Hi, next project: a robot lawn mower for a garden brand that sells it under its own name through DIY chains. They'd take 60,000 a year. They reopen the price every autumn, so I want the factory cost at €340 or less, with ideas in hand for the next round. We mould and assemble here and have a toolroom. Our regular suppliers do castings, forgings, pressed and drawn sheet, tube, powder metal, turned and milled parts, rubber, springs, coatings and loaded circuit boards.

It's for lawns up to 500 m², mown over a day with recharging, and no boundary wire. The brand supplies the navigation software, which needs a satellite receiver with a clear view of the sky and one camera looking forward. Cut at least 160 mm wide, with the height adjustable from 25 to 55 mm or better, and the cutter at 2,800 rpm. It has to climb 40% on grass, get over 20 mm paving edges, and turn without tearing the turf. Supply is 21.6 V at a mean draw of 48 W, and a charge should last an hour. People hose these things down, so IP66. Keep it within 600 x 430 x 320 mm and 14 kg, so that it fits their carton and one person can carry it.

Safety follows IEC 60335-2-107. Press stop or lift the mower, and the blades must stand within 2 seconds. It also has to use the brand's existing dock, which it enters nose first. The dock's arm is up to 60 mm wide and 20 high, centred 113 mm above the ground, with two sprung contacts in slots 29 mm apart. They give 25.2 V and 2.5 A.

---

**What the slope and the paving ask**

I size for the full 14 kg, or 137 N. A 40% slope is 21.8 degrees, so gravity pulls back with 137 x 0.371 = 51 N. Rolling drag on grass, taken as a tenth of the 127 N pressing on the ground, adds 13 N. The drives must push with 64 N.

For knocks I take three times the 69 N that the rear wheel carries on the climb, about 200 N, and a 100 N sideways blow at the rear wheel. The centre of mass should lie about 100 mm behind the front axle and 140 mm up; I use that until a mower can be weighed.

**Three driven wheels, one of them steered**

Two large wheels stand in front, 342 mm apart, and one small wheel 289 mm behind them. A free castor at the rear would be cheapest. On the climb, though, the rear carries (100 + 140 x 0.4) / 289 = 54% of the weight. The front tyres keep 58 N and would need a friction of 64 / 58 = 1.1, which grass doesn't give. With all three wheels driven the figure is 0.5 at best.

Four fixed driven wheels would grip as well, but they turn by skidding. With the same wheelbase, each tyre would scrape about 230 mm sideways in a quarter turn. Here the rear wheel turns 90 degrees and rolls round the middle of the front axle. It takes no more motors than four driven wheels: three drive, and a small one steers.

Three wheels tip sooner than four. The centre of mass lies 96 mm inside the nearest tipping line, so the mower tips at a slope of 96 / 140 = 69%.

**Torque at each wheel**

Each front gearmotor is rated at 4 N m. I count on 3.6 on a radius of 122.5 mm, so the pair pushes with 59 N. The rear hub motor gives 1.2 N m on 43 mm, or 28 N. Together that is 87 N against 64. With the rear wheel at its rating, the front pair must push with 36 N on the 58 N it carries, which asks for a friction of 0.62. At 47 rpm the front wheels run at 0.6 m/s, and the rear one matches them at 133 rpm.

Two 6900 bearings, 11 mm apart, carry each 10 mm front shaft. The 200 N knock acts 28.5 mm outside the outer bearing: 5.7 N m on 98 mm³ is 58 MPa. That bearing takes 200 x 39.5 / 11 = 720 N, within its static rating of about 1.27 kN.

For steering, a 60 mm tyre pressed down with 69 N at a friction of 0.6 resists with about 0.6 N m. A worm motor and a 2:1 spur pair give 0.95 N m, and the worm holds the angle without a brake. The 100 N side blow bends the hollow 15 mm stem with 11.8 N m at its lower bearing; on 266 mm³ that is 44 MPa.

**Cutter and height dial**

Five small blades swing on a disc and cut a 180 mm circle. At 2,800 rpm each 2.5 g blade pulls outward with about 16 N, so an M4 shoulder screw holds it easily. A 57 mm motor drives the disc directly, with no belt to wear or seal.

A motor for the height would need another drive, lead and driver, so the cost aim decides for a hand dial. It turns 252 degrees. A 26:58 gear pair turns a sleeve with steep ramps, which move the motor carrier 35 mm on two rods. A sprung ball clicks every 5 mm. With 18 N at 19 mm it holds 340 N mm, while the 0.9 kg cutter turns the dial back with only 70.

**A sealed box under a loose skin**

Making the visible shell watertight would mean sealing every panel joint. Instead, a tub and an inner lid form the sealed room, and the shell, top cover, skirt and bumper only shed water. A 5 mm sponge ring in the lid is squeezed by 1.5 mm on the tub's rim. The wheel, steering and dial shafts have lip seals; the blade motor's has only the motor's sealed bearing behind a labyrinth. A bellows closes the gap round the moving cutter. A membrane lets the room breathe.

The satellite antenna lies under the rear of the lid, with only plastic above it. The camera looks out 222 mm above the ground. The charging socket's funnel catches the dock's arm up to 17 mm off line to either side.

**Materials and processes at 60,000 a year**

This volume pays for moulds, so nearly all large pieces are mouldings with draft and walls of about 3 mm.
- The outer panels are ASA, which stands sunlight.
- The tub is PP-GF30 and the lid PC-ABS.
- Wheel bodies, disc, motor carrier and rear plate are PA6-GF30 for stiffness.
- Front treads are TPU moulded over the wheel; the rear tyre is EPDM.
- Drive housings, fork and hub covers are die-cast aluminium, with their bores machined after casting.
- Hubs and steering gears are sintered stainless steel.

The same hub serves both front wheels and the cutting disc, which makes 180,000 a year from one press tool. All 3.5 mm screws share one length.

**Bought parts and leads**

Motors, bearings, shaft seals, camera, antenna, computer module and battery are bought. An hour at 48 W needs 48 Wh. Six cells in series at 3 Ah hold 65 Wh.

The rear motor's 4 mm lead runs through the hollow axle, up the fork leg and through the stem's 10 mm bore. Its 8.5 mm plug passes the stem and the fork's leg too, so the rear wheel can be taken off without cutting the lead. The blade motor's lead has a loop for the 35 mm travel. Notched ribs hold the long leads, and those to the lid are slack enough to lift it by 80 mm.

**Stopping without the computer**

The stop button carries four magnets over four Hall switches, and any one of them shuts off all the motor drivers. The button springs back, though, and then only the controller's program keeps the mower stopped. A latch in the circuit must take that over before the design is released. When the mower is lifted, the rear stem drops 3 mm and its gear presses a switch that cuts the blade motor. The motor then brakes into a resistor, even with no supply.

**Building and servicing it**

The tub takes the main board and the blade motor first, then the front drives from outside, the battery from below, the rear wheel unit and the motor board. The lid follows, then the outer panels, the charging socket, the wheels and the disc. A blade comes off with one screw, the battery hatch with six, and a front wheel with its cap and three.

**Check against the brief**

- Size: met, 541 x 385 x 286 mm over wheel caps and knob, within 600 x 430 x 320.
- Mass: met, 10.8 kg without the cables and the boards' components, for which the 14 kg leave 3.2.
- Cut: met, 180 mm wide against 160, and 25 to 60 mm high against 25 to 55. The speed is met on paper. A motor wound for 24 V would give only about 2,700 rpm at 21.6 V, so this one gives 3,000 under full load at 18 V, when the pack is nearly empty, and its controller holds it at 2,800. It draws a third more current, up to 4 A, so its plug has two 3 A pins for each phase. At 2,800 rpm it generates at most 18 x 2,800 / 3,000 = 16.8 V, and brakes with up to 5.1 A into 3.3 ohms.
- 500 m² a day: met on paper. 0.6 m/s x 0.18 m is 390 m² an hour; less a third for overlap and turns, that means two charges.
- 40% slope: met in torque; grip on wet grass to be tested. If the front tyres slip, a rear motor of 1.5 N m would lower their 0.62 to 0.5.
- 20 mm edges: to be tested, and best with the cut at 30 mm or more. The blade screws hang 2.4 mm below the nominal cut, so at 25 mm they may clear such an edge by only 2.6 mm, and at 20 mm they can strike it. So the dial stops at 25 mm, and the test must include soft ground. The 86 mm rear wheel is the limit, and higher kerbs are doubtful.
- Turf: to be tested. The wheels roll through a turn, but the rear tyre twists on its spot when it steers at a standstill. It should steer while rolling, and the brand must say whether its software can.
- One hour at 48 W: met on paper, at 65 / 48 = 1.35 h when new, until the pack has lost 26%. Cells of 2.55 Ah cost slightly less, but their 55 Wh would miss the hour after a loss of 13%. The blade motor alone puts out about 50 W at full load, and draws more, so long wet grass will shorten the run.
- IP66: to be tested. The blade motor's shaft needs a lip seal too, unless its bearing proves to keep jets out. The light ring's board lies outside the sealed room, so it and its plug must be coated.
- Blades still in 2 s: missed when only the nose is lifted, by less than 21.8 degrees; otherwise to be tested, like the rest of IEC 60335-2-107. The lift switch senses only the rear; if just the nose is lifted, the tilt sensor and its controller must act. Below 21.8 degrees they can't tell this from a climb, so the front needs its own lift switch, wired like the rear one. How its wheels can drop to work it must be worked out, and will add cost.
- Dock: met in layout, with contacts 29 mm apart in a passage centred 113 mm up. The fit is to be tested, since a 60 mm arm has only 0.6 mm to spare on each side at the inner end. The 25.2 V suit six cells at 4.2 V, and 2.5 A refill 3 Ah in 1.2 h plus the tapering end.
- Sky view and camera: met in layout; reception to be tested.
- €340: not costed; a priced parts list must come before the moulds are ordered. The hand dial, fixed bumper, shared hub and single screw length serve it. Ideas for the next round are a dial surround coloured in the mould instead of painted, and a dial without its lit ring.

The model that follows has neither the front lift switch nor the stop button's latch, and can't be released without them.

design.py (build123d, millimetres) builds the pieces and their assembly, and ends with product, the parts list, where each made piece names the folder of its shop programs. Its other words: bodies: what moves as one, the first standing still; joins: how the copies of a body hold; joints: a tree, each at 0 in the pose drawn; holds_by: the pair that keeps a setting, or hand, or load; lifted: off the floor for this move; stops: copies that meet at the end of a range; couples: gears, screws, belts and cables; followers: pushed along until they touch; rolls: how it runs on the floor; springs: their two ends; cables: drawn only; order: each copy with the way it comes from, and how far; show: about six seconds of the product at work; along: threaded on before the wire is fixed; slings: cloth or cord fast to two bodies; yearly: how many are made in a year; spec: the ratings, loads, sizes and flows of such a product; drives: what moves each axis; tools: tool points with their payload; unit: two parts of one bought reducer or screw. Part 1 of 4:

FILE: design.py
"""Three-wheel-drive robotic lawn mower. x forward, y left, z up; the origin lies on the ground under the front axle."""

import functools
import math

from build123d import *


# Axes
AXLE_Z = 122.5
WHEEL_Y = 154.5  # inner face of a front wheel
STEER_X, REAR_Z = -289, 43
DISC_X, DISC_TRAVEL = -99, 35
DIAL = (-46, -65.5)
STOP, STOP_TRAVEL = (-73, 72), 3
KEYPAD = (-16, 72)

# Shell. One row a station, from nose to tail: foot (x, y), then shoulder, ridge, valley and edge of the opening (x, y, z),
# and the lengths of the blends at shoulder and ridge
SHELL = [
    ((179, 0), (174.5, 0, 183), (165, 0, 196), (125, 0, 214.5), (90, 0, 228.5), 5, 2.5),
    ((177, 55), (172.5, 54, 183), (162.5, 52, 196.5), (123, 44, 215), (89, 33, 228.7), 5, 2.5),
    ((171.5, 102), (166.5, 100, 185), (156.5, 96, 198.5), (118, 82, 216), (86, 62, 229.5), 5, 2.5),
    ((163.5, 139), (158, 136, 189), (148, 128, 203.5), (109, 110, 217.5), (79, 85, 230.7), 5, 2.5),
    ((152.5, 170), (145.5, 165, 198), (135.5, 150, 213), (95, 128, 220), (68, 101, 232), 6, 3),
    ((129, 186.5), (121.5, 181.5, 215), (114.5, 160.5, 228.3), (75, 137, 226), (53, 113, 233.5), 6, 4),
    ((86, 189), (85, 185, 238), (83, 164, 248), (50, 140, 232), (33, 122, 235.5), 4, 6),
    ((44, 189), (44, 185, 256), (44, 164.5, 265.5), (22, 141, 236.5), (8, 126, 237), 3, 9),
    ((0, 189), (0, 184.5, 262.5), (0, 164.5, 272.5), (-11, 141, 238.5), (-20, 128, 238), 3, 10),
    ((-44, 189), (-44, 184.5, 258.5), (-44, 164, 267.5), (-48, 141, 239), (-52, 128, 238.5), 3, 10),
    ((-86, 189), (-86, 183.5, 248), (-86, 162, 256), (-87, 141, 239), (-88, 128, 238.5), 3, 9),
    ((-128, 185.5), (-128, 177.5, 236), (-127, 157, 242.5), (-126, 139, 238.5), (-125, 126, 238), 3, 7),
    ((-171, 177), (-169, 167, 226.5), (-166, 146, 236), (-164, 133, 236.6), (-163, 122, 236.3), 3, 5),
    ((-215, 167.5), (-212, 157, 220.5), (-208, 135, 232.8), (-206, 125, 233.8), (-205, 117, 234), 3, 4),
    ((-259, 155.5), (-255, 145, 217.5), (-248, 124, 230.5), (-245, 116.5, 231.4), (-243, 110, 231.7), 3, 3.5),
    ((-299, 140.5), (-293, 131, 216), (-280, 112, 228.8), (-276, 105.5, 229.7), (-273, 100, 230), 3, 3.5),
    ((-331, 118), (-323, 110, 215), (-304, 94, 227.5), (-298.5, 89, 228.4), (-294, 85, 228.7), 3, 3.5),
    ((-352, 83), (-343, 78, 214.5), (-319, 66, 226.8), (-312.5, 63, 227.6), (-307, 61, 228), 3, 3.5),
    ((-360, 42), (-350.5, 39, 214.5), (-326, 33, 226.5), (-319, 32, 227.3), (-313, 31, 227.6), 3, 3.5),
    ((-361.5, 0), (-352, 0, 214.5), (-327.5, 0, 226.5), (-320.5, 0, 227.2), (-314.5, 0, 227.5), 3, 3.5),
]
SHELL_WALL, PANEL_WALL, SEAM_GAP = 3, 2.6, 0.4
FRONT_SEAM_Z = 169
REAR_SEAM_X, REAR_SEAM_Z, REAR_SEAM_SLOPE = -130, 162.5, 0.056
ARCH_R, ARCH_Y, ARCH_BAND, ARCH_BEVEL = 133, 160, 7.5, 1.8
LEDGE_Z, LEDGE_W = 220.5, 17  # the ledge that carries the top cover
DECK_LINE = [(157, 0), (155.5, 36), (151, 70), (141, 103), (122, 126), (92, 137), (50, 140), (3, 141)]
SHELL_POSTS = [(137, 143, 190), (-185, 152, 208), (-341, 40, 200)]  # x, y and height of the seats on the lid
COVER_SCREWS = [(66, 85), (-145, 113), (-250, 96)]

# Top cover. At each station of the shell: how far in from the opening, and how high, lie flank, hollow and crease
COVER = [
    (8, 238, 22, 239, 34, 249.5), (8, 238, 22, 239, 34, 249.5), (8, 238.5, 21, 239.8, 32, 249.5), (7.5, 239, 19, 241, 28, 249.5),
    (7, 239.5, 16, 242, 23, 249.5), (6, 240.5, 12, 243.5, 18, 249.5), (5, 241.5, 9, 244.5, 14, 249.3), (4, 242.3, 7.5, 245, 12, 249),
    (3.5, 242.8, 6.5, 245.3, 11, 249), (3.5, 243, 6.5, 245.5, 11, 249), (3.5, 242.8, 6.5, 245.3, 10.5, 248.6), (3.5, 241.5, 6.5, 244, 9, 247.8),
    (3.5, 239, 6.5, 242, 8.5, 247.6), (4, 236.5, 8, 240.5, 10, 248.3), (5.5, 234, 11, 239, 13.5, 249.5), (7.5, 232.3, 16, 238.5, 19, 251),
    (9.5, 231.2, 21, 238.5, 24.5, 252.2), (11, 230.8, 24, 239, 28, 253), (11.5, 230.6, 25, 239, 29, 253.3), (11.5, 230.6, 25, 239, 29.5, 253.3),
]
COVER_TOP, PANEL_Z = 254, 248.5
COVER_FOOT = LEDGE_Z + 1.5  # the cover stands on its bosses, with its wall clear of the ledge's round corner
PANEL_RECESS = [(-112, 104, 16), (-112, -40, 4), (10, -118, 4), (46, -104, 25), (63, -52, 45), (42, 14, 40), (42, 104, 24)]
GRILLE_SLOTS, GRILLE_PITCH, GRILLE_FOOT = 19, 4.7, 229.3
DRUM_R, DRUM_FOOT, DRUM_TOP = 93.3, 229.5, 256.3
RING_R, RING_H = 94.5, 3.4
SURROUND_TOP, SCALE_Z, KNOB_TOP, KNOB_GRIP = 282, 273.5, 286, (59, 13.4)
STOP_SIZE, STOP_TOP = (39, 57), 260.5
KEYPAD_SIZE, KEYPAD_TOP, KEY_PITCH = (64, 62), 250.3, 20
KEYS, KEY_SIZE, PANE_AT, PANE_SIZE = [(18, k * KEY_PITCH) for k in (-1, 0, 1)], (11, 11), (-11, 0), (28, 50)
KEYPAD_WALL, KEY_MAT_T, KEY_WEB, KEY_BEAD, KEY_GAP = 2, 1.2, (1.2, 0.5), 0.6, 0.2  # the web's width and thickness; the gap over the switch
KEYPAD_ROOF = KEYPAD_TOP - KEYPAD_WALL
DECK_Z = KEYPAD_ROOF - 1.4  # the lid's deck carries window and mat, and squeezes the mat at its beads by 22%

# Skirt. Tables run along the plan from the tail, in mm
SKIRT_Z = 57
SKIRT_PLAN = [(-361.5, 0), (-360, 42), (-352, 83), (-331, 118), (-299, 140.5), (-259, 155.5), (-215, 167.5), (-171, 177), (-128, 185.5), (-108, 187.8)]
SKIRT_RUNS = [0, 36, 68, 219, 232, 242, 270, 300, 358]
SKIRT_WAIST = [(0, -6.5), (140, -6.5), (240, -3), (310, 0), (360, 0.3)]
SKIRT_FOOT = [(0, -0.3), (90, 0), (200, 2.5), (360, 4.3)]
RECESS_TOP = [(0, 152), (100, 150.5), (196, 144.5), (242, 140.5), (249, 139), (256, 135.5), (263, 130), (270, 120.5), (300, 51), (360, 51)]
RECESS_BEVEL = [(0, 5), (242, 5.5), (256, 6.5), (270, 11), (360, 11)]
LIP_TOP = [(0, 104), (36, 104), (68, 80.5), (219, 80.5), (232, 52), (242, 34), (360, 34)]
LIP_BEVEL = [(0, 3.5), (219, 3.5), (232, 7), (360, 7)]
RECESS_DEPTH, LIP_STEP = 3.5, [(0, 3.5), (120, 3.5), (180, 1.9), (360, 1.9)]
LIP_HOLLOW = [(0, 3.5), (120, 3.5), (219, 0), (360, 0)]

# Bumper. Tables run along the plan from the nose
BUMPER_Z = 66
BUMPER_PLAN = [(179, 0), (177, 55), (171.5, 102), (163.5, 139), (152.5, 170), (129, 186.5), (116, 188.6)]
BUMPER_LENGTH = 210
BUMPER_FORM = [(169, 0), (152, 0), (135, -1.8), (116, -4), (99, -5.7), (88, -4.2), (78, -0.5), (66, -1)]  # height, and step out at the middle
BUMPER_FADE = [(0, 1), (110, 1), (160, 0.6), (195, 0), (220, 0)]
BAND_EDGE = [(0, 156), (120, 156), (129, 156), (137, 154.5), (144, 150), (150, 141), (172, 103), (177, 97), (183, 93.5), (190, 92), (220, 91.5)]
BAND_WALL, BAND_SCARF = 2, 5

# Charging socket
SOCKET_Z, SOCKET_FRAME, SOCKET_THROAT, CONTACT_Y = 114, (106, 43), (62, 25), 14.5
SOCKET_FLOOR = SOCKET_Z - 1 - SOCKET_THROAT[1] / 2
SOCKET_BACK, SOCKET_TAIL = 128, 88
CONTACT = [(-11, 2, 1), (0, 2), (0, -0.4), (27, -0.4, 0.8), (27, 2, 0.8), (21, 6.5, 3), (3, 6.5, 0.5), (3, 8, 0.5), (0, 8, 0.4), (0, 7), (-11, 7, 1)]  # a stiff blade: the springs are the dock's
CONTACT_GROOVE, SOCKET_RAIL, SOCKET_NUB = 0.5, (4.5, 3.9), (3, 2.2)  # depth of the groove that steadies a blade; width and height of the rails under the floor, and of the nub on it
CONTACT_T, CONTACT_EYE, CONTACT_EYE_D = 0.8, (-7.5, 4.5), 1.8  # the eye takes the wire

# Camera
LENS_Z, HOOD_X, BEZEL_X, HOOD_TOP = 222, 142, 151, 247
HOOD_NOTCH = [(108.5, -31.8, 3), (151.2, -33.5, 1.5), (151.2, 33.5, 1.5), (108.5, 31.8, 3)]
WINDOW = [(-20, 214, 2.5), (20, 214, 2.5), (18, 228, 2.5), (-18, 228, 2.5)]
LAMP = [(-20.5, 237, 1.4), (20.5, 237, 1.4), (20.5, 240.2, 1.4), (-20.5, 240.2, 1.4)]
CAMERA_SCREWS = [(-16, 206), (16, 206)]

# Front wheel, along its own z from the inner face
WHEEL_W, TREAD_R, STUD_R, CAP_R = 33, 114.5, 122.5, 95
STUDS, STUD_ROWS = 48, (26.5, 10.5, 23.2, 6.5)
WEB_Z, WEB_T, RIM_R, LIP_Z, SPOKES, SPOKE_T, SPOKE_ROOT_R = 15, 3, 109.5, 27, 24, 2.6, 1.3
WHEEL_RINGS = (24.8, 49, 73, 97.8)  # radii of the round ribs
CAP_ARM = [(55, -7.5, 5), (82, -7, 4), (80.5, 20, 6)]
HUB_PCD, HUB_PILOT, SHAFT_D, SHAFT_FLATS = 32, 20, 10, 8

# Rear wheel
REAR_W, REAR_TREAD_R, REAR_STUDS, REAR_COVER_R = 60, 39.5, 10, 35.5
DRUM_D, DRUM_BORE, DRUM_HALF, HUB_SCREWS = 62, 50, 25, (4, 28, 20)  # the hub motor's drum; count, radius and first angle of its screws
REAR_AXLE_D, REAR_AXLE_HALF, REAR_FLATS, REAR_BEARING_Y = 12, 52, 10, 24
FORK_Y, FORK_FOOT, FORK_TOP, FORK_BOLT = (43, 52.5), 35, 96.5, (48.5, 41.5)
FORK_BOSS_TOP, STEM_D, FORK_COVER_SCREW, FORK_COVER = 104, 15, 8.6, Location((0, -53.2, 70), (91.1, 0, 0))
REAR_SEAT_D = 23.99  # for a 6901 bearing; behind it lies a 12 x 22 x 7 seal
HUB_COVER_BORE = [(REAR_SEAT_D / 2, DRUM_HALF - 2), (REAR_SEAT_D / 2, REAR_BEARING_Y + 5), (11, REAR_BEARING_Y + 5), (11, REAR_BEARING_Y + 12), (6.5, REAR_BEARING_Y + 12), (6.5, 42)]
DRUM_TAP, DRUM_CHAMFER, TREAD_STRETCH = (8, 10.5), 0.4, 1.4
REAR_JOURNAL = REAR_AXLE_D - 0.03  # the axle and its load stand still, so the inner rings slide onto it; the outer rings turn, and are pressed
REAR_BEARING_Z, AXLE_FLOAT = DRUM_HALF - 2, 0.2  # the shoulders stand back by the float, so that drum and covers can't clamp the bearings
AXLE_SEAT, AXLE_SHOULDER, AXLE_BORE, AXLE_BORE_END = 14, REAR_BEARING_Z - AXLE_FLOAT, 5.5, -14
AXLE_FLAT_Z, AXLE_SLOT_W, AXLE_SLOTS = FORK_Y[0] - 0.5, 5, [(-REAR_AXLE_HALF - 3, -41), (-22, AXLE_BORE_END)]
HUB_RATIO, HUB_STATOR_Z, HUB_GEAR_Z = 4.5, (-14, 2), (9, 22)  # the hub motor's planetary gear, and where stack and gear lie along the axle
CROWN_Z, LEAD_Z, GUARD, GUARD_T, GUARD_SCREWS = 88.5, 90.7, (24, 81), 0.6, [(8, 33), (8, -33)]  # the lead lies in the fork's crown, over a guard
LEAD_PLUG, LEAD_PLUG_X = (8.5, 62), -100  # the lead's in-line plug and socket are squeezed in two combs; the plug passes through the stem
PLUG_WAY_D, PLUG_WAY_Z = 9, 89.5  # the plug's way through the right leg

# Screws that form their own thread in plastics: pilot and clearance holes
PILOT_35, CLEAR_35, PILOT_29, CLEAR_29 = 2.8, 4, 2.35, 3.4
SCREW_35_L, PILOT_35_L = 16, 14.2  # one length serves all 3.5 mm screws; the depth of their blind holes
METAL_PILOT_29 = 2.4  # drilled, in a die casting
PRESS = 0.08  # by which a moulded hole is smaller than the shaft pressed into it
CORNER_R, ROOT_R, RUN_OUT = 1.5, 0.8, 0.02  # inside corners of mouldings: between walls, and at the roots of ribs and bosses, which run out just under the wall's face
BACKLASH = 0.15  # of the gears, in modules
BOARD_T, GROMMET_HOLE = 1.6, 12

# Tub and lid
WALL, FLOOR_Z, RIM_Z, RIM_T, TONGUE = 3, 102, 160, 3, 3
TUB = [(150, 0, 600), (136, 125, 30), (-322, 125, 70), (-322, -125, 70), (136, -125, 30)]
RIM = [(165, 0, 615), (150, 143, 44), (-334, 143, 85), (-334, -143, 85), (150, -143, 44)]
SKIRT_SCREWS = [(-157, 136), (-250, 136), (-309, 111)]
BUMPER_SCREW, WING_SCREW, WING_Z = (152, 77), (116, 106), 101.4
RIM_SCREWS = [(52, 136), (-52, 136), (122, 130)]
SHELF_Z, SHELF_FRONT, SHELF_T, SHELF_DRAFT, GUSSETS = RIM_Z - RIM_T, -143, 2.2, 0.55, range(0, 85, 14)
RECESS_R, RECESS_Z, WELL_R, WELL_Z = 116, 114, 51, 126
GUARD_R, GUARD_Z = 120.5, 54
HATCH_FRONT, HATCH_REAR, HATCH_Y, HATCH_TAB = -186, -254, 113, (-226, -208, 119)
HATCH_HALF = [(HATCH_FRONT, 89.5), (-172, 101.3, 2), (-172, HATCH_Y, 4), (HATCH_TAB[1], HATCH_Y), (HATCH_TAB[1], HATCH_TAB[2], 2), (HATCH_TAB[0], HATCH_TAB[2], 2), (HATCH_TAB[0], HATCH_Y),
              (-272, HATCH_Y, 10), (-272, 70, 4), (HATCH_REAR, 70, 6)]
HATCH = HATCH_HALF + [(x, -y, *r) for x, y, *r in HATCH_HALF[::-1]]
HATCH_Z, HATCH_SCREWS = 131, [(-261, 93), (-216, 93), (-261, -96), (-191, -105), (-246.5, 42), (-246.5, -42)]
HATCH_RIM, HATCH_RIBS, GASKET_SIZE, GASKET_W = HATCH_Z - 2.6, (-42, 0, 42), (53, 159), 4.5
BAY, BAY_SIZE, BAY_Z, BATTERY_SIZE, BATTERY_PAD = (-213, 0), (42, 148), 161, (40, 146, 40), (24, 40, 5)
BATTERY_Z, BATTERY_PAD_Y, BATTERY_STEP = BAY_Z - BATTERY_SIZE[2] - 3.7, 32, -7  # the pad is squeezed by a quarter; to the right of the step the pack is one cell wide
BATTERY_SOCKET, BATTERY_HOLE = (BAY[0] - 6, BATTERY_STEP, BATTERY_Z + 14), 25  # the hole lets the lead's plug through
DOCK_POCKET_Z, SOCKET_SCREW, DOCK_WIRES_APART, DOCK_INLET, DOCK_PLUG_L = 132, (112, 6), 3.6, (96, 0), 17
GROMMETS = {"battery": (BATTERY_SOCKET[0], -56), "camera": (124, 0), "lamp": (-97.5, -35.8)}
VENT, VENT_SIZE, RIM_RIB_Y = (-282, 101), (5, 10), 130.5
COMBS, COMB_Z = (-160, -120, -80), 148.5  # ribs whose notches grip the long cables
COMB_WAYS = {"battery": (-118, 6), "rear": (-108, 4), "lift": (103.5, 2.4), "link": (110.5, 5), "encoder": (118, 3)}  # y, and the cable's diameter
WALL_RIBS, WALL_RIB_Z = [((x, 99), (x, 123)) for x in COMBS] + [((x, 114), (x, 123)) for x in (63, 96)], 152
FLOOR_RIBS, FLOOR_RIB_Z = [((x, -123), (x, 123)) for x in (54, 72)] + [((54, y), (142, y)) for y in (-88, -52, 52, 88)], 116
LID_Z, LID_NOSE_Z, LID_DOME_Z, TURRET_Z, LID_WALL, GROOVE_Z = 208, 190, 230, 241, 3, 166.5
RIM_SEAL_H, HOOD_SEAT, HOOD_HOLE = 5, 1.1, 18  # the tub's tongue squeezes the seal by 30%
CHEEK_Y, CHEEK = 113, [(60, LID_NOSE_Z - 1), (60, 216.8), (91, 216.8), (117, LID_NOSE_Z + 2), (117, LID_NOSE_Z - 1)]  # walls that shut the wheel arches over the lid's nose
HOOD_SCREW, SPEAKER, ANTENNA, ANTENNA_Z = (126, 41), (62, 0), (-218, 0), 212
SPEAKER_MEMBRANE_D, SPEAKER_MEMBRANE_T = 32, 0.3  # over the lid's sound holes: the cone faces up, and rain would stand in it
MOTOR_BOARD, MOTOR_BOARD_SIZE, MOTOR_BOARD_Z, MOTOR_BOARD_HOLES = (84, 0), (100, 190), 143, (86, 136)
MAIN_BOARD, MAIN_BOARD_SIZE, MAIN_BOARD_Z, MAIN_BOARD_HOLES = (-215, 13), (80, 116), 174, (34, 104)
PANEL_BOARD, PANEL_BOARD_SIZE, PANEL_BOARD_Z, PANEL_BOARD_HOLES = (-40, 71.5), (108, 58), 229, (98, 48)
STOP_SPRING_Y, STOP_PIN_D, STOP_PIN_L = 17, 4.4, 8  # the pin is short and loose: pressed at an edge, the button rocks and can't jam
STOP_MAGNETS = [(11, 17), (-11, 17), (-11, -17), (11, -17)]  # wherever the button is pressed home, one goes down 2.2 or more, and any one stops the mower
# North pole down, as the Hall switches lie with their marked face to the board: 170 G at rest, 400 G after 2.2; they turn on under 295 G and off over 210 G
STOP_MAGNET, STOP_MAGNET_Z, HALL_H = (5, 3), TURRET_Z + STOP_TRAVEL + 0.1, 7
CONTROL_GAP = 0.9  # between the top cover and the controls, which stand on the lid
KEY_SWITCH_Z = PANEL_BOARD_Z + BOARD_T + 5
SPRING_D, SPRING_WIRE, SPRING_FREE, SPRING_L = 6.6, 0.7, 22, STOP_TOP - 2.2 - TURRET_Z

# Front drives, along their own z from the tub's side
DRIVE_Y, HOUSING_SIZE, HOUSING_L, HOUSING_FLOOR = 126, (74, 54), 26.5, 4.5
DRIVE_SCREW_X, DRIVE_SCREW_UP, DRIVE_BOSS_Y = 30, (-1, 19.5), 110.5  # the screws go in from outside, into blind holes in ribs of the tub
DRIVE_SCREWS = [(side * DRIVE_SCREW_X, up) for side in (-1, 1) for up in DRIVE_SCREW_UP]
GEARMOTOR_D, WHEEL_MOTOR_D, GEARMOTOR_L, GEARMOTOR_RATIO, MOTOR_PCD, MOTOR_PILOT = 42, 36, 88, 71, 36, 20
DRIVE_BORE, DRIVE_BEARINGS, DRIVE_SEAL = 22, (2.5, 13.5), 19.5  # two 6900 bearings and a 10 x 22 x 7 seal
SPACER = (13.6, SHAFT_D + 0.2, DRIVE_BEARINGS[1] - DRIVE_BEARINGS[0] - 6)  # outside, bore and length; it lies between the inner rings
HUB_L, HUB_BOSS, HUB_FLANGE, HUB_SPIGOT = 18, 18, (44, 9), HUB_PILOT - 0.1
HUB_DEEP, HUB_PLAY, HUB_SCREW_HOLE = 15, (0.04, 0.14), 5.3  # play on the round and on the flats; the screw clamps the floor of the hub's hole on the shaft's end: 100 MPa at 4 kN
REDUCER_L, WHEEL_SHOULDER = 46, WHEEL_Y - DRIVE_Y
TAP_DRILL = {3: 2.5, 4: 3.3}

# Steering
PLATE_SIZE, PLATE_Z, PLATE_OPENING = (64, 132), 98, (52, 106)
PLATE_SCREWS = [(x, y) for x in (-20, 20) for y in (-61, 61)]
STEM_Z, STEM_SEAL_Z, STEM_CABLE_SEAL_Z, STEM_BEARINGS, STEM_TOP = 95, 105, 108, (115.5, 134), 155  # two 6802 bearings and a 17 x 30 x 7 seal
DROP, STEM_JOURNAL = 3, 14.97  # when the mower is lifted, the stem slides down in its bearings until the gear's hub lies on the upper one
STEER_MODULE, STEER_TEETH, STEER_GEAR_Z, STEER_RANGE = 1.5, (36, 18), (144, 152), 90
PINION_Y, PINION_HOLE = STEER_MODULE * sum(STEER_TEETH) / 2 + 0.1, (6.05, 5.55)  # for the motor's 6 mm shaft and its flat
PINION_Z, PINION_SCREW_HOLE, WORM_SHAFT_L = (143, 152), 3.2, 13.7  # the hole is blind, and a screw clamps its floor on the shaft's end
LIFT_SWITCH, LIFT_SWITCH_SIZE, LIFT_PLUNGER = (20.8, 0), (5.3, 13.3, 6.5), (2.2, 1.7)  # under the gear; how far its plunger stands out, and how far the dropped gear presses it
LIFT_SWITCH_Z = STEER_GEAR_Z[0] - DROP + LIFT_PLUNGER[1] - LIFT_PLUNGER[0] - LIFT_SWITCH_SIZE[2]
BRACKET_Z, BRACKET_T, BRACKET_POSTS = 157, 2, [(-21, 45), (21, 38), (-20, -40), (20, -40)]
PINION_FLOOR = BRACKET_Z + BRACKET_T - WORM_SHAFT_L
WORM_SCREWS, WORM_ANGLE = [(x, y) for x in (-25, 8) for y in (-9, 9)], 70
ENCODER_SCREWS = [(-8, -27), (8, -27)]
STEM_GROOVE = STEER_GEAR_Z[1] + 0.2
STEM = [(5, STEM_Z + 1.5), (6.5, STEM_Z), (7, STEM_Z), (7.52, STEM_Z + 0.8), (7.52, FORK_BOSS_TOP), (8.5, FORK_BOSS_TOP), (8.5, STEM_BEARINGS[0] - 0.3), (8.2, STEM_BEARINGS[0]), (STEM_JOURNAL / 2, STEM_BEARINGS[0]),
        (STEM_JOURNAL / 2, STEM_GROOVE), (7.15, STEM_GROOVE), (7.15, STEM_GROOVE + 1.1), (STEM_JOURNAL / 2, STEM_GROOVE + 1.1), (STEM_JOURNAL / 2, STEM_TOP - 0.5), (7, STEM_TOP), (5, STEM_TOP)]
STEM_FLAT, STEM_FLAT_Z = 14, STEM_BEARINGS[1] + 5 + DROP  # the end in the fork is knurled
STEER_HUB_D, STEER_HOLE = 19, (STEM_D + 0.02, STEM_FLAT + 0.05)  # a knock of 3 N m gives 65 MPa on the flat
STEER_LUG, STEER_LUG_Z = (-24, -18, -2, 2), STEER_GEAR_Z[0] - 7  # meets the rear plate's stops

# Cutter, about the disc's axis, at the highest cut
CUT_Z, DISC_Z, DISC_R, DISC_WEB_Z = 60, 61, 75.5, 72
BLADES, BLADE_R, BLADE_START, BLADE_SIZE, CUT_R = 5, 66, 60, (13, 18, 0.6), 90
BLADE_TIP = math.sqrt(CUT_R**2 - (BLADE_SIZE[1] / 2) ** 2) - BLADE_R
BLADE = [(-BLADE_SIZE[0], -4, 1), (-4, -BLADE_SIZE[1] / 2, 1), (BLADE_TIP, -BLADE_SIZE[1] / 2, 0.4), (BLADE_TIP, BLADE_SIZE[1] / 2, 0.4), (-4, BLADE_SIZE[1] / 2, 1), (-BLADE_SIZE[0], 4, 1)]
BLADE_HOLE, BLADE_BEVEL = 5.8, 18
CARRIER_Z, CARRIER_TOP, CARRIER_R, BLADE_MOTOR_D, BLADE_MOTOR_L = 94, 204, 31.3, 57, 52
DISC_SHOULDER = CARRIER_Z + WALL - DISC_WEB_Z - HUB_L
ROD_R, ROD_D, ROD_Z, EAR_L, GUIDE_BORE = 39, 6, (130, 212), 24, 6.1
CAM_Z, CAM_T, CAM_R, CAM_PIN_D, SLEEVE_BORE = 195, 4, (45.8, 50.1), 4, 106
CAM_PIN_X, CAM_PIN_Z = (33, 49), [CAM_Z + CAM_T / 2 + 2.15, CAM_Z - CAM_T / 2 - 2.5]
HEIGHT_MODULE, HEIGHT_TEETH, HEIGHT_GEAR_Z, DIAL_RANGE, DETENTS = 2, (58, 26), (129, 137), 252, 8
CAM_LEAD = DISC_TRAVEL * 360 / DIAL_RANGE * HEIGHT_TEETH[0] / HEIGHT_TEETH[1]
DIAL_OFFSET = (DIAL[0] - DISC_X, DIAL[1])
BRIDGE_Z, BRIDGE_LEGS, DETENT_R, DETENT_AT = 205, [(65, 55), (65, 180), (65, 255), (65, 330)], 19, 45
DETENT_WEB_T = 3  # ties the detent's post to the last leg, which takes the plunger's push into the tub
PLUNGER_SIZE, PLUNGER_BALL, NOTCH_D = (8, 16), 4.5, 3.6  # 18 N in a 90 degree notch hold 340 N mm; the cutter's weight turns the dial with 70
DIAL_STOPS, DIAL_STOP_T = (226, 226 + DIAL_RANGE), 3  # where the rib under the dial gear meets the ends of the tub's curved wall
FOOT_Z, CUFF = HEIGHT_GEAR_Z[1] + 0.3, 7  # of the bridge, and of the bellows
BELLOWS_TOP = WELL_Z - ROOT_R  # clear of the spigot's root
LIP_T, CLAMP_Z, CLAMP_D, CLAMP_T, CARRIER_PAD_D = 1.5, CARRIER_Z - 1.25, 66, 1.5, 53  # the clamp plate squeezes the bellows' lip
DIAL_SHAFT_D, DIAL_SHAFT_FLAT, DIAL_SHAFT_Z, DIAL_FLAT_L, DIAL_CHAMFER = 8, 6.5, (122, 273), 15, 0.6  # both ends are knurled
KNOB_SEAT, KNOB_FLAT, DIAL_CONE = 6, 5, 3  # the knob's end passes the lid's seal without touching it, and a cone opens the lip

# Dial: count, radius and first angle of the surround's screws; radius and angle of the scale's peg
SURROUND_SCREWS, SCALE_PEG, LAMP_BOARD_D = (3, 60, 0), (42, 0), (135, 104)

# Plugs: middle (x, y) on the board, ways, and the direction of the row in degrees. On one board
MOTOR_PLUGS = {"battery": (44, -42, 5, 90), "socket": (44, -8, 2, 90), "left": (-44, 16, 8, 90), "blade": (-44, 46, 11, 270), "rear": (-44, -16, 8, 90), "right": (-44, -48, 8, 90),
               "steering": (20, 69, 2, 0), "encoder": (21, 88, 4, 0), "lift": (34, 88, 3, 0), "link": (44, 18, 9, 90), "stop": (44, 46, 6, 90)}
MAIN_PLUGS = {"link": (34, 35, 9, 90), "panel": (34, 11, 5, 90), "camera": (34, -12, 6, 90), "speaker": (34, -31, 2, 90), "lamp": (34, -44, 2, 90)}
PANEL_PLUGS = {"panel": (-5, 0, 5, 90), "stop": (-49.5, 0, 6, 90)}
LAMP_PLUGS = {"lamp": (-51.5, 29.7, 2, 60)}
COAX_PLUGS = {"satellite": (-33, -28), "cellular": (-34, 22), "wifi": (-34, 32)}
UNDER_BOARD = ("panel", "lamp")  # the boards whose plugs hang below them
PLUG_SERIES = {"XH": (2.5, 5.75, 9.8, 2.45), "VH": (3.96, 8.5, 9.8, 2.45), "GH": (1.25, 4.25, 7.3, 2.45), "PH": (2, 4.5, 8, 1.95)}  # JST: pitch, width, height, and the end past the last pin
OTHER_SERIES = {"battery": "VH", "camera": "GH", "speaker": "PH", "steering": "PH"}  # the camera's plug passes the lid's 12 mm hole
PLUG_PITCH = PLUG_SERIES["XH"][0]
POWER_PINS = (1.7, 0.55)  # JST VH: hole, and how far the row lies beside the middle
COMPUTER, COMPUTER_SIZE, SINK_SIZE, SINK_FINS = (-4, 17), (40.5, 2.8), (36, 12, 2.5), (7, 1.5)  # side and height; side, height and base; count and thickness
RADIO_ANTENNA, RADIO_ANTENNA_SIZE = (-294, 0), (20, 90, 0.6)
CABLE_BEND = 3.3  # radius, in diameters


# Forms that many pieces share


def box(x0, x1, y0, y1, r=0):
    return [(x0, y0, r), (x1, y0, r), (x1, y1, r), (x0, y1, r)]


def centred(at, size, r=0):
    return box(at[0] - size[0] / 2, at[0] + size[0] / 2, at[1] - size[1] / 2, at[1] + size[1] / 2, r)


def both(spots):
    """The spots and their mirror images on the right."""
    return [(x, side * y, *rest) for x, y, *rest in spots for side in (1, -1)]


def polar(r, angle, at=(0, 0)):
    return at[0] + r * math.cos(math.radians(angle)), at[1] + r * math.sin(math.radians(angle))


def circle_of(count, r, start=0, at=(0, 0)):
    return [polar(r, start + k * 360 / count, at) for k in range(count)]


def between(table, s):
    """The value of a table of (place, value) at s."""
    (a, u), (b, v) = next(((p, q) for p, q in zip(table, table[1:]) if s <= q[0]), table[-2:])
    return u + (v - u) * (s - a) / (b - a)


def slope(degrees):
    return math.tan(math.radians(degrees))


def outline(corners, z=0, grow=0):
    """A closed outline through corners (x, y) or (x, y, radius), grown outward."""
    if sum(p[0] * q[1] - q[0] * p[1] for p, q in zip(corners, corners[1:] + corners[:1])) < 0:
        corners = corners[::-1]
    points, bends = [Vector(c[0], c[1], z) for c in corners], []
    for k, (point, corner) in enumerate(zip(points, corners)):
        u, v = (point - points[k - 1]).normalized(), (points[(k + 1) % len(points)] - point).normalized()
        turn = math.atan2(u.cross(v).Z, u.dot(v))
        point += Vector(u.Y + v.Y, -u.X - v.X) * (grow / (1 + u.dot(v)))
        r = max(corner[2] + (grow if turn > 0 else -grow), 0.3) if corner[2:] and corner[2] else 0
        leg = r * math.tan(abs(turn) / 2)
        bends.append((point - u * leg, point + (v - u).normalized() * (r / math.cos(turn / 2) - r), point + v * leg) if r else (point,))
    edges = []
    for bend, following in zip(bends, bends[1:] + bends[:1]):
        edges += [Edge.make_three_point_arc(*bend)] if len(bend) > 1 else []
        edges.append(Edge.make_line(bend[-1], following[0]))
    return Wire(edges)


def stepped(corners, levels):
    """A solid through one outline, grown by so much at each level: (z, grow)."""
    return Solid.make_loft([outline(corners, z, grow) for z, grow in levels], ruled=True)


def pad(corners, z0, z1, draft=1.0, grow=0):
    """An extrusion from z0 that narrows toward z1 by its draft."""
    if not draft:
        return Solid.extrude(Face(outline(corners, z0, grow)), (0, 0, z1 - z0))
    return stepped(corners, [(z0, grow), (z1, grow - abs(z1 - z0) * slope(draft))])


def turned(profile, at=(0, 0), angle=360):
    """A profile of (radius, z) or (radius, z, corner radius), revolved about an upright axis."""
    return Solid.revolve(Plane.XZ * Face(outline(profile)), angle, Axis.Z).translate((at[0], at[1], 0))


def post(d, z0, z1, at=(0, 0), draft=1.0):
    """A round boss or hole, d across at z0, that narrows toward z1."""
    return turned([(0, z0), (d / 2, z0), (d / 2 - abs(z1 - z0) * slope(draft), z1), (0, z1)], at)


def rod(d, z0, z1, at=(0, 0)):
    return post(d, z0, z1, at, 0)


def rib(a, b, thick, z0, z1, draft=0.6):
    side = Vector(a[1] - b[1], b[0] - a[0]).normalized() * (thick / 2)
    return pad([(p[0] + k * side.X, p[1] + k * side.Y) for p, k in ((a, 1), (b, 1), (b, -1), (a, -1))], z0, z1, draft)


def level(edges, *heights):
    return [edge for edge in edges if any(all(abs((edge @ t).Z - z) < 1e-3 for t in (0, 0.4, 1)) for z in heights)]


def notches(solid, way=1):
    """The sharp inside corners of a solid. With way -1, those that it leaves where it is cut out."""
    sides, found = {}, []
    for face in solid.faces():
        for edge in face.edges():
            sides.setdefault(edge, []).append((edge, face))
    for (edge, face), (_, other) in (side for side in sides.values() if len(side) == 2):
        turn = other.normal_at(edge @ 0.5).cross(face.normal_at(edge @ 0.5))
        found += [edge] if turn.dot(edge % 0.5) * way > 0.5 else []
    return found


def rounded(solid, r, *heights):
    """The solid with its edges at these heights rounded."""
    return solid.solid().fillet(r, level(solid.edges(), *heights))


def boss(d, z0, z1, at=(0, 0), draft=1.0):
    """A post that grows out of a wall at z0, with a round root."""
    way, foot = math.copysign(1, z1 - z0), d / 2 + ROOT_R + 0.05
    sunk = z0 - way * RUN_OUT
    return turned([(0, z0 - way), (foot, z0 - way), (foot, sunk), (d / 2, sunk, ROOT_R), (d / 2 - abs(z1 - z0) * slope(draft), z1), (0, z1)], at)


def coved(r, solid, *others):
    """The solids as one, with the inside corners between them rounded."""
    whole = solid.fuse(*others).solid()
    return whole.fillet(r, notches(whole))


def flatted(d, flat, z0, z1, draft=0):
    """A round of diameter d with one flat toward +x."""
    return post(d, z0, z1, draft=draft) - pad(box(flat - d / 2, d, -d, d), z0, z1, -draft)


def flatted_seat(d, flat, z0, z1):
    """A moulded hole for such a shaft: it grips over its first millimetres from z0, and opens toward z1."""
    seat = z0 + math.copysign(2.9, z1 - z0)
    return flatted(d, flat, z0, seat), flatted(d, flat, seat, z1, -0.52)


def around(solid, count, start=0):
    return [solid.rotate(Axis.Z, start + k * 360 / count) for k in range(count)]


def pair(solid):
    return [solid, solid.mirror(Plane.XZ)]


def cut(*solids):
    add([s for item in solids for s in item.solids()], mode=Mode.SUBTRACT)


def grow(*solids):
    add([s for item in solids for s in item.solids()])


FRONT = Plane.YZ  # sketches of (y, z), extruded along +x
SIDE = Plane.XZ  # sketches of (x, z), extruded along -y


def teeth(module, count, z0, z1, start=0):
    """An involute spur gear with a tooth at start degrees."""
    pitch = module * count / 2
    base, root, tip = pitch * math.cos(math.radians(20)), pitch - 1.25 * module, pitch + module
    roll = lambda r: math.degrees(math.tan(a := math.acos(min(base / r, 1))) - a)
    half = lambda r: 90 / count - math.degrees(BACKLASH * module / 4 / pitch) + roll(pitch) - roll(r)
    at = lambda r, angle: Vector(*polar(r, angle), z0)
    foot, edges = max(base, root), []
    for middle in [start + k * 360 / count for k in range(count)]:
        for side in (-1, 1):
            edges.append(Edge.make_three_point_arc(*[at(r, middle + side * half(r)) for r in (foot, pitch, tip)]))
            edges += [Edge.make_line(at(root, middle + side * half(root)), at(foot, middle + side * half(foot)))] if foot > root else []
        edges.append(Edge.make_line(at(tip, middle - half(tip)), at(tip, middle + half(tip))))
        edges.append(Edge.make_line(at(root, middle + half(root)), at(root, middle + 360 / count - half(root))))
    return Solid.extrude(Face(Wire(edges)), (0, 0, z1 - z0))


def tube(outer, inner, z0, z1, at=(0, 0), draft=1.0):
    """A hollow boss that stands on z0: its outside narrows toward z1, and its hole toward z0."""
    lean = abs(z1 - z0) * slope(draft)
    return turned([(inner / 2 - lean, z0), (outer / 2 + lean, z0), (outer / 2, z1), (inner / 2, z1)], at)


def hollow(outer, inner, z0, z1):
    return tube(outer, inner, z0, z1, draft=0)


def flat_plate(plan, holes, thick):
    with BuildPart() as plate:
        with BuildSketch():
            add(Face(outline(plan)))
            for d, at in holes:
                with Locations(at):
                    Circle(d / 2, mode=Mode.SUBTRACT)
        extrude(amount=thick)
    return plate.part


def o_ring_groove(z, way):
    """For a 46 x 2 O-ring, squeezed by a quarter."""
    return turned([(22.7, z), (25.6, z), (25.4, z + 1.5 * way), (22.9, z + 1.5 * way)])


def slot_x(at, wide, length, z0, z1):
    """A screw slot that runs out from at along x, and widens toward its mouth."""
    end, mouth = at[0] - math.copysign(wide / 2, length), wide / 2 + abs(length) * slope(1.5)
    return pad([(end, at[1] - wide / 2, wide / 2 - 0.1), (at[0] + length, at[1] - mouth), (at[0] + length, at[1] + mouth), (end, at[1] + wide / 2, wide / 2 - 0.1)], z0, z1, 0)


# Sculpted panels: rails run round the left half of the mower, and strips are lofted between them


def rail(points):
    """A spline through the stations. It meets the middle plane at right angles."""
    ways = [(b * 4 - a * 3 - c) / 2 for a, b, c in (points[:3], points[:-4:-1])]
    ways = [Vector(0, way.Y, 0) if abs(end.Y) < 1e-6 else way for way, end in zip(ways, (points[0], points[-1]))]
    return Edge.make_spline(points, [ways[0], -ways[1]], parameters=list(range(len(points))), scale=False)


def strips(*runs):
    """The faces, left and right, through runs of sections that are lists of legs; a leg is two points, or more along a curve."""
    faces = []
    for k, leg in enumerate(runs[0][0]):
        rails = [[rail([section[k][n] for section in run]) for run in runs] for n in range(len(leg))]
        for wires in [rails] if leg[2:] else zip(*rails):
            faces += Shell.make_loft([Wire(wire) for wire in wires], ruled=len(leg) == 2).faces()
    return faces + [face.mirror(Plane.XZ) for face in faces]


def blended(points, blends):
    """The legs of a section through points, with corners blended over (share of the leg before, share of the leg after)."""
    legs, last = [], points[0]
    for k in range(1, len(points)):
        if k not in blends:
            legs, last = legs + [[last, points[k]]], points[k]
            continue
        a, b = (points[k] + (points[k + way] - points[k]) * share for way, share in zip((-1, 1), blends[k]))
        legs, last = legs + [[last, a], [a * (1 - t) ** 2 + points[k] * (2 * t * (1 - t)) + b * t**2 for t in (0, 0.25, 0.5, 0.75, 1)]], b
    return legs


def cove(points, k, r=CORNER_R):
    """The blend that rounds an inside corner of a section."""
    return {k: tuple(min(r / (points[k + way] - points[k]).length, 0.35) for way in (-1, 1))}


def inside(stations, wall):
    """The stations' points moved inward by the wall."""
    flip = lambda points: [Vector(p.X, -p.Y, p.Z) for p in points]
    ring, result = [flip(stations[1]), *stations, flip(stations[-2])], []
    for before, points, after in zip(ring, ring[1:], ring[2:]):
        moved = []
        for k, point in enumerate(points):
            normals = [(points[j + 1] - points[j]).cross(after[k] - before[k]).normalized() for j in (k - 1, k) if 0 <= j < len(points) - 1]
            moved.append(point + (normals[0] + normals[-1]) * (wall / (1 + normals[0].dot(normals[-1]))))
        result.append(moved)
    return result


def inward(k, by, z):
    """The point that lies so far inside the shell's opening at station k."""
    edge = [Vector(*row[4][:2]) for row in SHELL]
    along = edge[k + 1] - edge[k - 1] if 0 < k < len(SHELL) - 1 else Vector(0, -1 if k else 1)
    return edge[k] + Vector(-along.Y, along.X).normalized() * by + Vector(0, 0, z)


def closed_panel(runs):
    """A panel from runs of closed sections, capped at its far ends."""
    faces = strips(*runs)
    corners = [leg[0] for leg in runs[-1][-1]]
    rim = [edge for face in faces for edge in face.edges() if all(min((p - c).length for c in corners) < 1e-3 for p in (edge @ 0, edge @ 1))]
    return Solid(Shell(faces + pair(Face(Wire(rim)))))


def plan_at(plan, s):
    """The point s along a plan from the middle plane, and the way outward there."""
    curve = plan_curve(tuple(plan))
    point, along = curve.position_at(s / curve.length), curve.tangent_at(s / curve.length)
    return (point, Vector(along.Y, -along.X) * math.copysign(1, plan[0][0])) if s else (Vector(*plan[0]), Vector(math.copysign(1, plan[0][0]), 0))


@functools.cache
def plan_curve(plan):
    return Edge.make_spline([Vector(*p) for p in plan], [Vector(0, 1), Vector(*plan[-1]) - Vector(*plan[-2])])


def stations(runs):
    counts = [max(4, round((b - a) / 22)) for a, b in zip(runs, runs[1:])]
    return [[a + (b - a) * k / n for k in range(n + 1)] for a, b, n in zip(runs, runs[1:], counts)]

def hit(solid, start, way):
    """Where a ray first meets the solid, and the normal there."""
    return min(solid.find_intersection_points(Axis(start, way)), key=lambda found: (found[0] - Vector(start)).length)


def arches():
    return pair(SIDE * rod(2 * ARCH_R, -ARCH_Y, -200, (0, AXLE_Z)))


def arch_bevel(skin, angles):
    """The cutters for the band round the wheel arches, lofted through sections that follow the skin."""
    sections = []
    for angle in angles:
        x, z = polar(ARCH_R + ARCH_BAND, angle, (0, AXLE_Z))
        y = skin(x, z)
        at = lambda r, out: Vector(polar(r, angle)[0], y + out, AXLE_Z + polar(r, angle)[1])
        fall = max(ARCH_BEVEL + y - skin(*polar(ARCH_R, angle, (0, AXLE_Z))), 0.7)
        corners = [at(ARCH_R - ARCH_BAND / 3, -fall * 4 / 3), at(ARCH_R + ARCH_BAND * 1.2, fall * 0.2), at(ARCH_R + ARCH_BAND * 1.2, 14), at(ARCH_R - ARCH_BAND / 3, 14)]
        sections.append(Wire.make_polygon(corners))
    return pair(Solid.make_loft(sections))


def rear_seam(x):
    return REAR_SEAM_Z + (REAR_SEAM_X - x) * REAR_SEAM_SLOPE


# Outer panels


@functools.cache
def shell_skin():
    outer, blends = [], []
    for k, (foot, shoulder, ridge, valley, edge, at_shoulder, at_ridge) in enumerate(SHELL):
        seam, shoulder, ridge, valley = Vector(*foot, FRONT_SEAM_Z), Vector(shoulder), Vector(ridge), Vector(valley)
        lean = Vector(shoulder.X - seam.X, shoulder.Y - seam.Y)
        belly = seam + lean * 0.3 + Vector(0, 0, (shoulder.Z - seam.Z) * 0.55)
        outer.append([seam - lean.normalized() * 0.4 - Vector(0, 0, 14), belly, shoulder, ridge, valley, Vector(edge), inward(k, 0.8, LEDGE_Z), inward(k, LEDGE_W, LEDGE_Z)])
        share = lambda length, leg: length / math.hypot(leg.length, 1.5 * length)
        blends.append({1: (0.45, 0.4), 2: (share(at_shoulder, shoulder - belly), share(at_shoulder, ridge - shoulder)),
                       3: (share(at_ridge, ridge - shoulder), share(at_ridge, valley - ridge)), 4: (0.45, 0.6)})
    sections = []
    for out, inner, blend in zip(outer, inside(outer, SHELL_WALL), blends):
        sections.append(blended(out, blend | cove(out, 6)) + [[out[-1], inner[-1]]] + blended(inner, blend | cove(inner, 5)) + [[out[0], inner[0]]])
    return Solid(Shell(strips(sections)))


def deck_line():
    """The fine groove round the front deck."""
    path = Edge.make_spline([Vector(*p) for p in [(x, -y) for x, y in DECK_LINE[:0:-1]] + DECK_LINE])
    sections = []
    for k in range(41):
        point, normal = hit(shell_skin(), path.position_at(k / 40) + Vector(0, 0, 300), (0, 0, -1))
        across = normal.cross(path.tangent_at(k / 40)).normalized()
        sections.append(Wire.make_polygon([point - normal * 0.6, point + normal * 0.6 + across * 1.5, point + normal * 0.6 - across * 1.5]))
    return Solid.make_loft(sections)


def make_shell():
    skin = shell_skin()
    side = lambda x, z: hit(skin, (x, 250, z), (0, -1, 0))[0].Y
    with BuildPart() as shell:
        grow(skin)
        cut(SIDE * pad([(200, 100), (200, FRONT_SEAM_Z), (0, FRONT_SEAM_Z), (0, rear_seam(0)), (-380, rear_seam(-380)), (-380, 100)], -200, 200, 0))
        cut(*arches())
        cut(*arch_bevel(side, [15 + k * 150 / 20 for k in range(21)]))
        cut(post(2 * RING_R + 1.6, 290, LEDGE_Z + 7, DIAL, 0.6))
        cut(pad(HOOD_NOTCH, 195, 225, -0.6))
        cut(deck_line())
        for x, y, z in both(SHELL_POSTS):
            point, normal = hit(skin, (x, y, 300), (0, 0, -1))
            grow(post(8.6, z + 40, z, (x, y)).split(Plane(point - normal * (SHELL_WALL / 2), z_dir=normal), Keep.BOTTOM))
            cut(post(PILOT_35, z, z + PILOT_35_L, (x, y), 0.5))
        cut(*[rod(CLEAR_35, LEDGE_Z - 5, LEDGE_Z + 2, at) for at in both(COVER_SCREWS)])
    return shell.part


@functools.cache
def cover_body(wall=0):
    """The top cover as one solid, or with a wall the room inside it."""
    outer = []
    for k, (flank, flank_z, hollow, hollow_z, crease, crease_z) in enumerate(COVER):
        rim = inward(k, crease, crease_z)
        crown = Vector(-115 + (rim.X + 115) * 0.8, rim.Y * 0.6, COVER_TOP)
        edge = inward(k, 1.2, SHELL[k][4][2] + 0.3)
        outer.append([inward(k, 0.9, LEDGE_Z - 2), edge, inward(k, flank, flank_z), inward(k, hollow, hollow_z), rim, (rim + crown) / 2 + Vector(0, 0, (COVER_TOP - crease_z) * 0.4), crown])
    points = inside(outer, wall) if wall else outer
    for row in points:
        row[0], row[-1] = Vector(row[0].X, row[0].Y, LEDGE_Z - 2 - wall), Vector(row[-1].X, row[-1].Y, COVER_TOP - wall)
    blends = {2: (0.6, 0.45), 3: (0.4, 0.5), 4: (0.2, 0.12), 5: (0.7, 0.8)}
    caps = [Face(Wire(pair(rail([row[k] for row in points])))) for k in (0, -1)]
    return Solid(Shell(strips([blended(row, blends | (cove(row, 1) if wall else {})) for row in points]) + caps))


def drum(wall=0):
    """The round tower under the dial. Its right side ends just under the fender."""
    tower = post(2 * (DRUM_R - wall) + 0.8, DRUM_FOOT - 6 * wall, DRUM_TOP - wall, DIAL, 0.9)
    return rounded(tower, 1.3, DRUM_TOP - wall) if wall else tower - FRONT * pad([(-136, 220), (-136, DRUM_FOOT), (-141, 233), (-161, 253), (-161, 220)], -150, 60, 0)


def panel_recess(wall=0):
    floor = PANEL_Z - wall
    panel, moat = pad(PANEL_RECESS, floor, floor + 9, -50, wall / 2), post(2 * (DRUM_R + 5) + wall, floor, floor + 9, DIAL, -40)
    return rounded(coved(3, panel, moat), 3, floor) if wall else rounded(panel.fuse(moat), 2, floor)


def make_top_cover():
    slots = [Pos(81.5 - (y / 30) ** 2, y) * Rot(0, 0, 25) * pad(box(-6.5, 6.5, -1.25, 1.25), 244, GRILLE_FOOT, 1) for y in [(k - (GRILLE_SLOTS - 1) / 2) * GRILLE_PITCH for k in range(GRILLE_SLOTS)]]
    with BuildPart() as room:
        grow(cover_body(PANEL_WALL))
        cut(panel_recess(PANEL_WALL))
        grow(drum(PANEL_WALL))
        fillet([edge for edge in notches(room.part, -1) if edge.center().Z > 240], PANEL_WALL / 2)
        cut(*[post(7.4, COVER_TOP, LEDGE_Z - 6, at, 0.6) for at in both(COVER_SCREWS)])
    with BuildPart() as cover:
        grow(cover_body())
        cut(panel_recess() - boss(2 * DRUM_R + 0.1, PANEL_Z, PANEL_Z + 10, DIAL, 0.9))
        grow(drum())
        cut(room.part)
        under = pad(box(-330, 100, -150, 150), COVER_FOOT, LEDGE_Z - 10, 0)
        cut(under.cut(*[rod(9, LEDGE_Z, LEDGE_Z + 2, at) for at in both(COVER_SCREWS)]), post(2 * DRUM_R + 0.8, DRUM_FOOT, LEDGE_Z + 1, DIAL, -20))
        cut(*[post(PILOT_35, LEDGE_Z, hit(cover_body(), (*at, 300), (0, 0, -1))[0].Z - 3.4, at, 0.52) for at in both(COVER_SCREWS)])
        cut(pad(centred(STOP, STOP_SIZE, 6), 244, 252, 0, CONTROL_GAP), pad(centred(KEYPAD, KEYPAD_SIZE, 9), 244, 252, 0, CONTROL_GAP))
        cut(*slots)
        cut(rod(24, 250, 260, DIAL), rod(13, 250, 260, GROMMETS["lamp"]), *[rod(CLEAR_29, 250, 260, at) for at in circle_of(*SURROUND_SCREWS, DIAL)])
        cut(rod(4.2, 250, 260, polar(*SCALE_PEG, DIAL)))
    return cover.part


def skirt_section(s):
    point, out = plan_at(SKIRT_PLAN, s)
    waist, foot, top, lip = (between(table, s) for table in (SKIRT_WAIST, SKIRT_FOOT, RECESS_TOP, LIP_TOP))
    full = lambda z: foot + (waist - foot) * (z - SKIRT_Z) / (RECESS_TOP[0][1] - SKIRT_Z)
    under, sill, seam = top - between(RECESS_BEVEL, s), lip - between(LIP_BEVEL, s), rear_seam(point.X) - SEAM_GAP
    levels = lambda step: [(seam, -0.4), (seam - 4.5, waist * 0.2 - 0.2), (top, full(top)), *[(z, full(z) - RECESS_DEPTH + up) for z, up in ((under, 0), (lip, 0), (sill, step), (20, step))]]
    ring = [point + out * step + Vector(0, 0, z) for z, step in levels(between(LIP_STEP, s))]
    inner = levels(between(LIP_HOLLOW, s))
    inner[:2] = (seam, 0.3), (SHELF_Z - 2, between(inner[2:0:-1], SHELF_Z - 2))  # above the shelf the wall has draft upward
    ring += [point + out * (step - PANEL_WALL) + Vector(0, 0, z) for z, step in inner[::-1]]
    return blended(ring + ring[:1], cove(ring, 4, 1.2) | cove(ring, 8, 1.2))  # both inside corners of the lip


@functools.cache
def skirt_skin():
    return closed_panel([[skirt_section(s) for s in run] for run in stations(SKIRT_RUNS)])


def shelf_underside(x):
    return SHELF_Z - SHELF_T + (x - SHELF_FRONT) * slope(SHELF_DRAFT)


def shelf_coves(s):
    """A section of the bead that rounds the corners over and under the skirt's shelf."""
    point, out = plan_at(SKIRT_PLAN, s)
    wall = [(leg[0].Z, (leg[0] - point).dot(out)) for leg in skirt_section(s)[-5:]]
    at = lambda z, inward: point + out * (between(wall, z) - inward) + Vector(0, 0, z)
    arcs = []
    for z, way in ((SHELF_Z - 0.1, 1), (shelf_underside(at(SHELF_Z, 0).X) + 0.1, -1)):
        corners = [at(z + way * (CORNER_R + 0.3), -0.15), at(z, -0.15), at(z, CORNER_R + 0.2)][::way]
        arcs.append(blended(corners, {1: (1, 1)})[1])
    return joined(arcs + [[end + out * 1.2 for end in (arcs[1][-1], arcs[0][0])]])


def rib_root(stations, up):
    """A bead that rounds a rib's root. A station is four points across the wall: beside the rib, within its two flanks, and beside it."""
    sections = []
    for a, b, c, d in ([Vector(point) - up * 0.12 for point in points] for points in stations):
        tops = b + up * (ROOT_R + 0.3), c + up * (ROOT_R + 0.3)
        sections.append(Wire([Edge.make_bezier(a, b, tops[0]), Edge.make_line(*tops), Edge.make_bezier(tops[1], c, d), *Wire.make_polygon([d, d - up * 0.5, a - up * 0.5, a], False).edges()]))
    return Solid.make_loft(sections, ruled=True)


def gusset(y):
    """Braces the skirt's tail against its shelf."""
    tail = lambda z: (hit(skirt_skin(), (-400, y, z), (1, 0, 0))[0].X + 1.5, z)
    top, foot, crease = tail(154), tail(118), between(RECESS_TOP, y) - between(RECESS_BEVEL, y)
    blade = SIDE * pad([top, tail(150), tail(146), foot, (foot[0] + 3, foot[1] + 1), (top[0] + 21, 148), (top[0] + 22, 154)], -y - 2, -y + 2, 0)
    across = lambda half: [y + side * far for side, far in ((-1, half + ROOT_R + 0.3), (-1, half), (1, half), (1, half + ROOT_R + 0.3))]
    on_wall = [[hit(skirt_skin(), (-300, at, z), (-1, 0, 0))[0] for at in across(0.75)] for z in (120, crease, crease + 4.5)]
    on_shelf = [[(x, at, shelf_underside(x)) for at in across(half)] for x, half in ((top[0] + 1, 0.85), (top[0] + 20.5, 0.6))]
    return (blade & FRONT * pad(box(y - 1, y + 1, 110, 160), top[0] - 2, top[0] + 25, 0.7)).fuse(rib_root(on_wall, Vector(1, 0, 0)), rib_root(on_shelf, Vector(0, 0, -1)))


def skirt_wall():
    """The skirt without the screw holes of its shelf."""
    skin = skirt_skin()
    side = lambda x, z: hit(skin, (x, 250, min(z, 161)), (0, -1, 0))[0].Y
    point, normal = hit(skin, (-208, 250, 68), (0, -1, 0))
    flank = Plane(point, x_dir=Vector(0, 0, 1).cross(normal), z_dir=normal)
    edge = [hit(skin, point + out * 30 + Vector(0, 0, SHELF_Z - 1.6), -out)[0] - out * 1.5 for point, out in [plan_at(SKIRT_PLAN, s) for s in range(5, 336, 10)]]
    with BuildPart() as shelf:
        grow(pad([(p.X, p.Y) for p in edge] + [(p.X, -p.Y) for p in edge[::-1]], SHELF_Z - 6, SHELF_Z, 0))
        cut(pad([(-256, -126.3), (-130, -128), (-130, 128), (-256, 126.3)], SHELF_Z - 7, SHELF_Z, 0))
        cut(pad(TUB, SHELF_Z, SHELF_Z - 7, 1, 1.5), SIDE * pad([(-380, 140), (-380, shelf_underside(-380)), (SHELF_FRONT, shelf_underside(SHELF_FRONT)), (SHELF_FRONT, 160), (0, 160), (0, 140)], -200, 200, 0))
    with BuildPart() as skirt:
        grow(skin)
        for x in (-19.5, 0):
            grow(*pair(flank * stepped([(x - 5, -16), (x + 7, -16), (x + 19, 11.5, 2.5), (x + 7, 11.5, 2.5)], [(-0.9, 0.7), (1.9, -2.1)])))
        cut(SIDE * pad([(-380, 10), (-380, SKIRT_Z), (-127, SKIRT_Z, 9), (-121, 78), (-90, 78), (-90, 10)], -200, 200, 0))
        cut(*arches())
        cut(*arch_bevel(side, [161 + k * 5 for k in range(11)]))
        cut(FRONT * pad([(-47, 55), (47, 55), (30, 66), (-30, 66)], -380, -340, 0))
        grow(shelf.part)
        grow(closed_panel([[shelf_coves(s) for s in range(0, 321, 10)]]))
        grow(*[copy for y in GUSSETS for copy in (pair(gusset(y)) if y else [gusset(y)])])
    return skirt.part


def make_skirt():
    with BuildPart() as skirt:
        grow(skirt_wall())
        cut(*[rod(CLEAR_35, SHELF_Z - 6, SHELF_Z + 1, at) for at in both(SKIRT_SCREWS)])
    return skirt.part


def bumper_step(s, z):
    """How far the bumper's face stands out from its plan."""
    curve = bumper_curve()
    low, high = 0.0, 1.0
    for _ in range(24):
        middle = (low + high) / 2
        low, high = (middle, high) if curve.position_at(middle).Y > z else (low, middle)
    fade = between(BUMPER_FADE, s)
    return fade * curve.position_at(low).X + (1 - fade) * (FRONT_SEAM_Z - z) * 0.028


@functools.cache
def bumper_curve():
    return Edge.make_spline([Vector(step, z) for z, step in BUMPER_FORM[:-1]])


def bumper_leg(s, z0, z1, deep):
    point, out = plan_at(BUMPER_PLAN, s)
    return [point + out * (bumper_step(s, z) - deep) + Vector(0, 0, z) for z in [z0 + (z1 - z0) * k / 6 for k in range(7)]]


def joined(legs):
    """Legs, with straight ones that lead from each to the next."""
    return [leg for a, b in zip(legs, legs[1:] + legs[:1]) for leg in (a, [a[-1], b[0]]) if (leg[0] - leg[-1]).length > 1e-6]


def bumper_panel(section):
    return closed_panel([[joined(section(s)) for s in range(0, BUMPER_LENGTH + 1, 7)]])


@functools.cache
def band_skin():
    top = FRONT_SEAM_Z - SEAM_GAP

    def section(s):
        edge = between(BAND_EDGE, s)
        return [bumper_leg(s, top, edge, 0), [bumper_leg(s, edge, top, deep)[0] for deep in (0, 0.55)], bumper_leg(s, edge + BAND_SCARF, top, BAND_WALL)]
    return bumper_panel(section)


def make_bumper_band():
    with BuildPart() as band:
        grow(band_skin())
        cut(*arches())
    return band.part


@functools.cache
def bumper_skin():
    def section(s):
        point, out = plan_at(BUMPER_PLAN, s)
        edge, (chin, _), (_, sill) = between(BAND_EDGE, s), *BUMPER_FORM[-2:]
        low = lambda deep: point + out * (bumper_step(s, chin) + sill / 2 - deep) + Vector(0, 0, BUMPER_Z)
        behind, top = BAND_WALL + 0.1, FRONT_SEAM_Z - 2
        return [bumper_leg(s, top, edge + BAND_SCARF, behind), bumper_leg(s, edge - 2.3, chin, 0), [low(0), low(PANEL_WALL)],
                bumper_leg(s, chin, edge - 4, PANEL_WALL), bumper_leg(s, edge + BAND_SCARF - 1, top, behind + 2.4)]
    return bumper_panel(section)


def drafted_plate(plan, top, x):
    """A level plate of the bumper that thins toward the rear; at x it is one wall thick."""
    lean = lambda at: (at - x) * slope(SHELF_DRAFT)
    return pad(plan, top - 6, top + 3, 0) & SIDE * pad([(70, top + lean(70)), (185, top + lean(185)), (185, top - PANEL_WALL - lean(185)), (70, top - PANEL_WALL - lean(70))], -200, 200, 0)
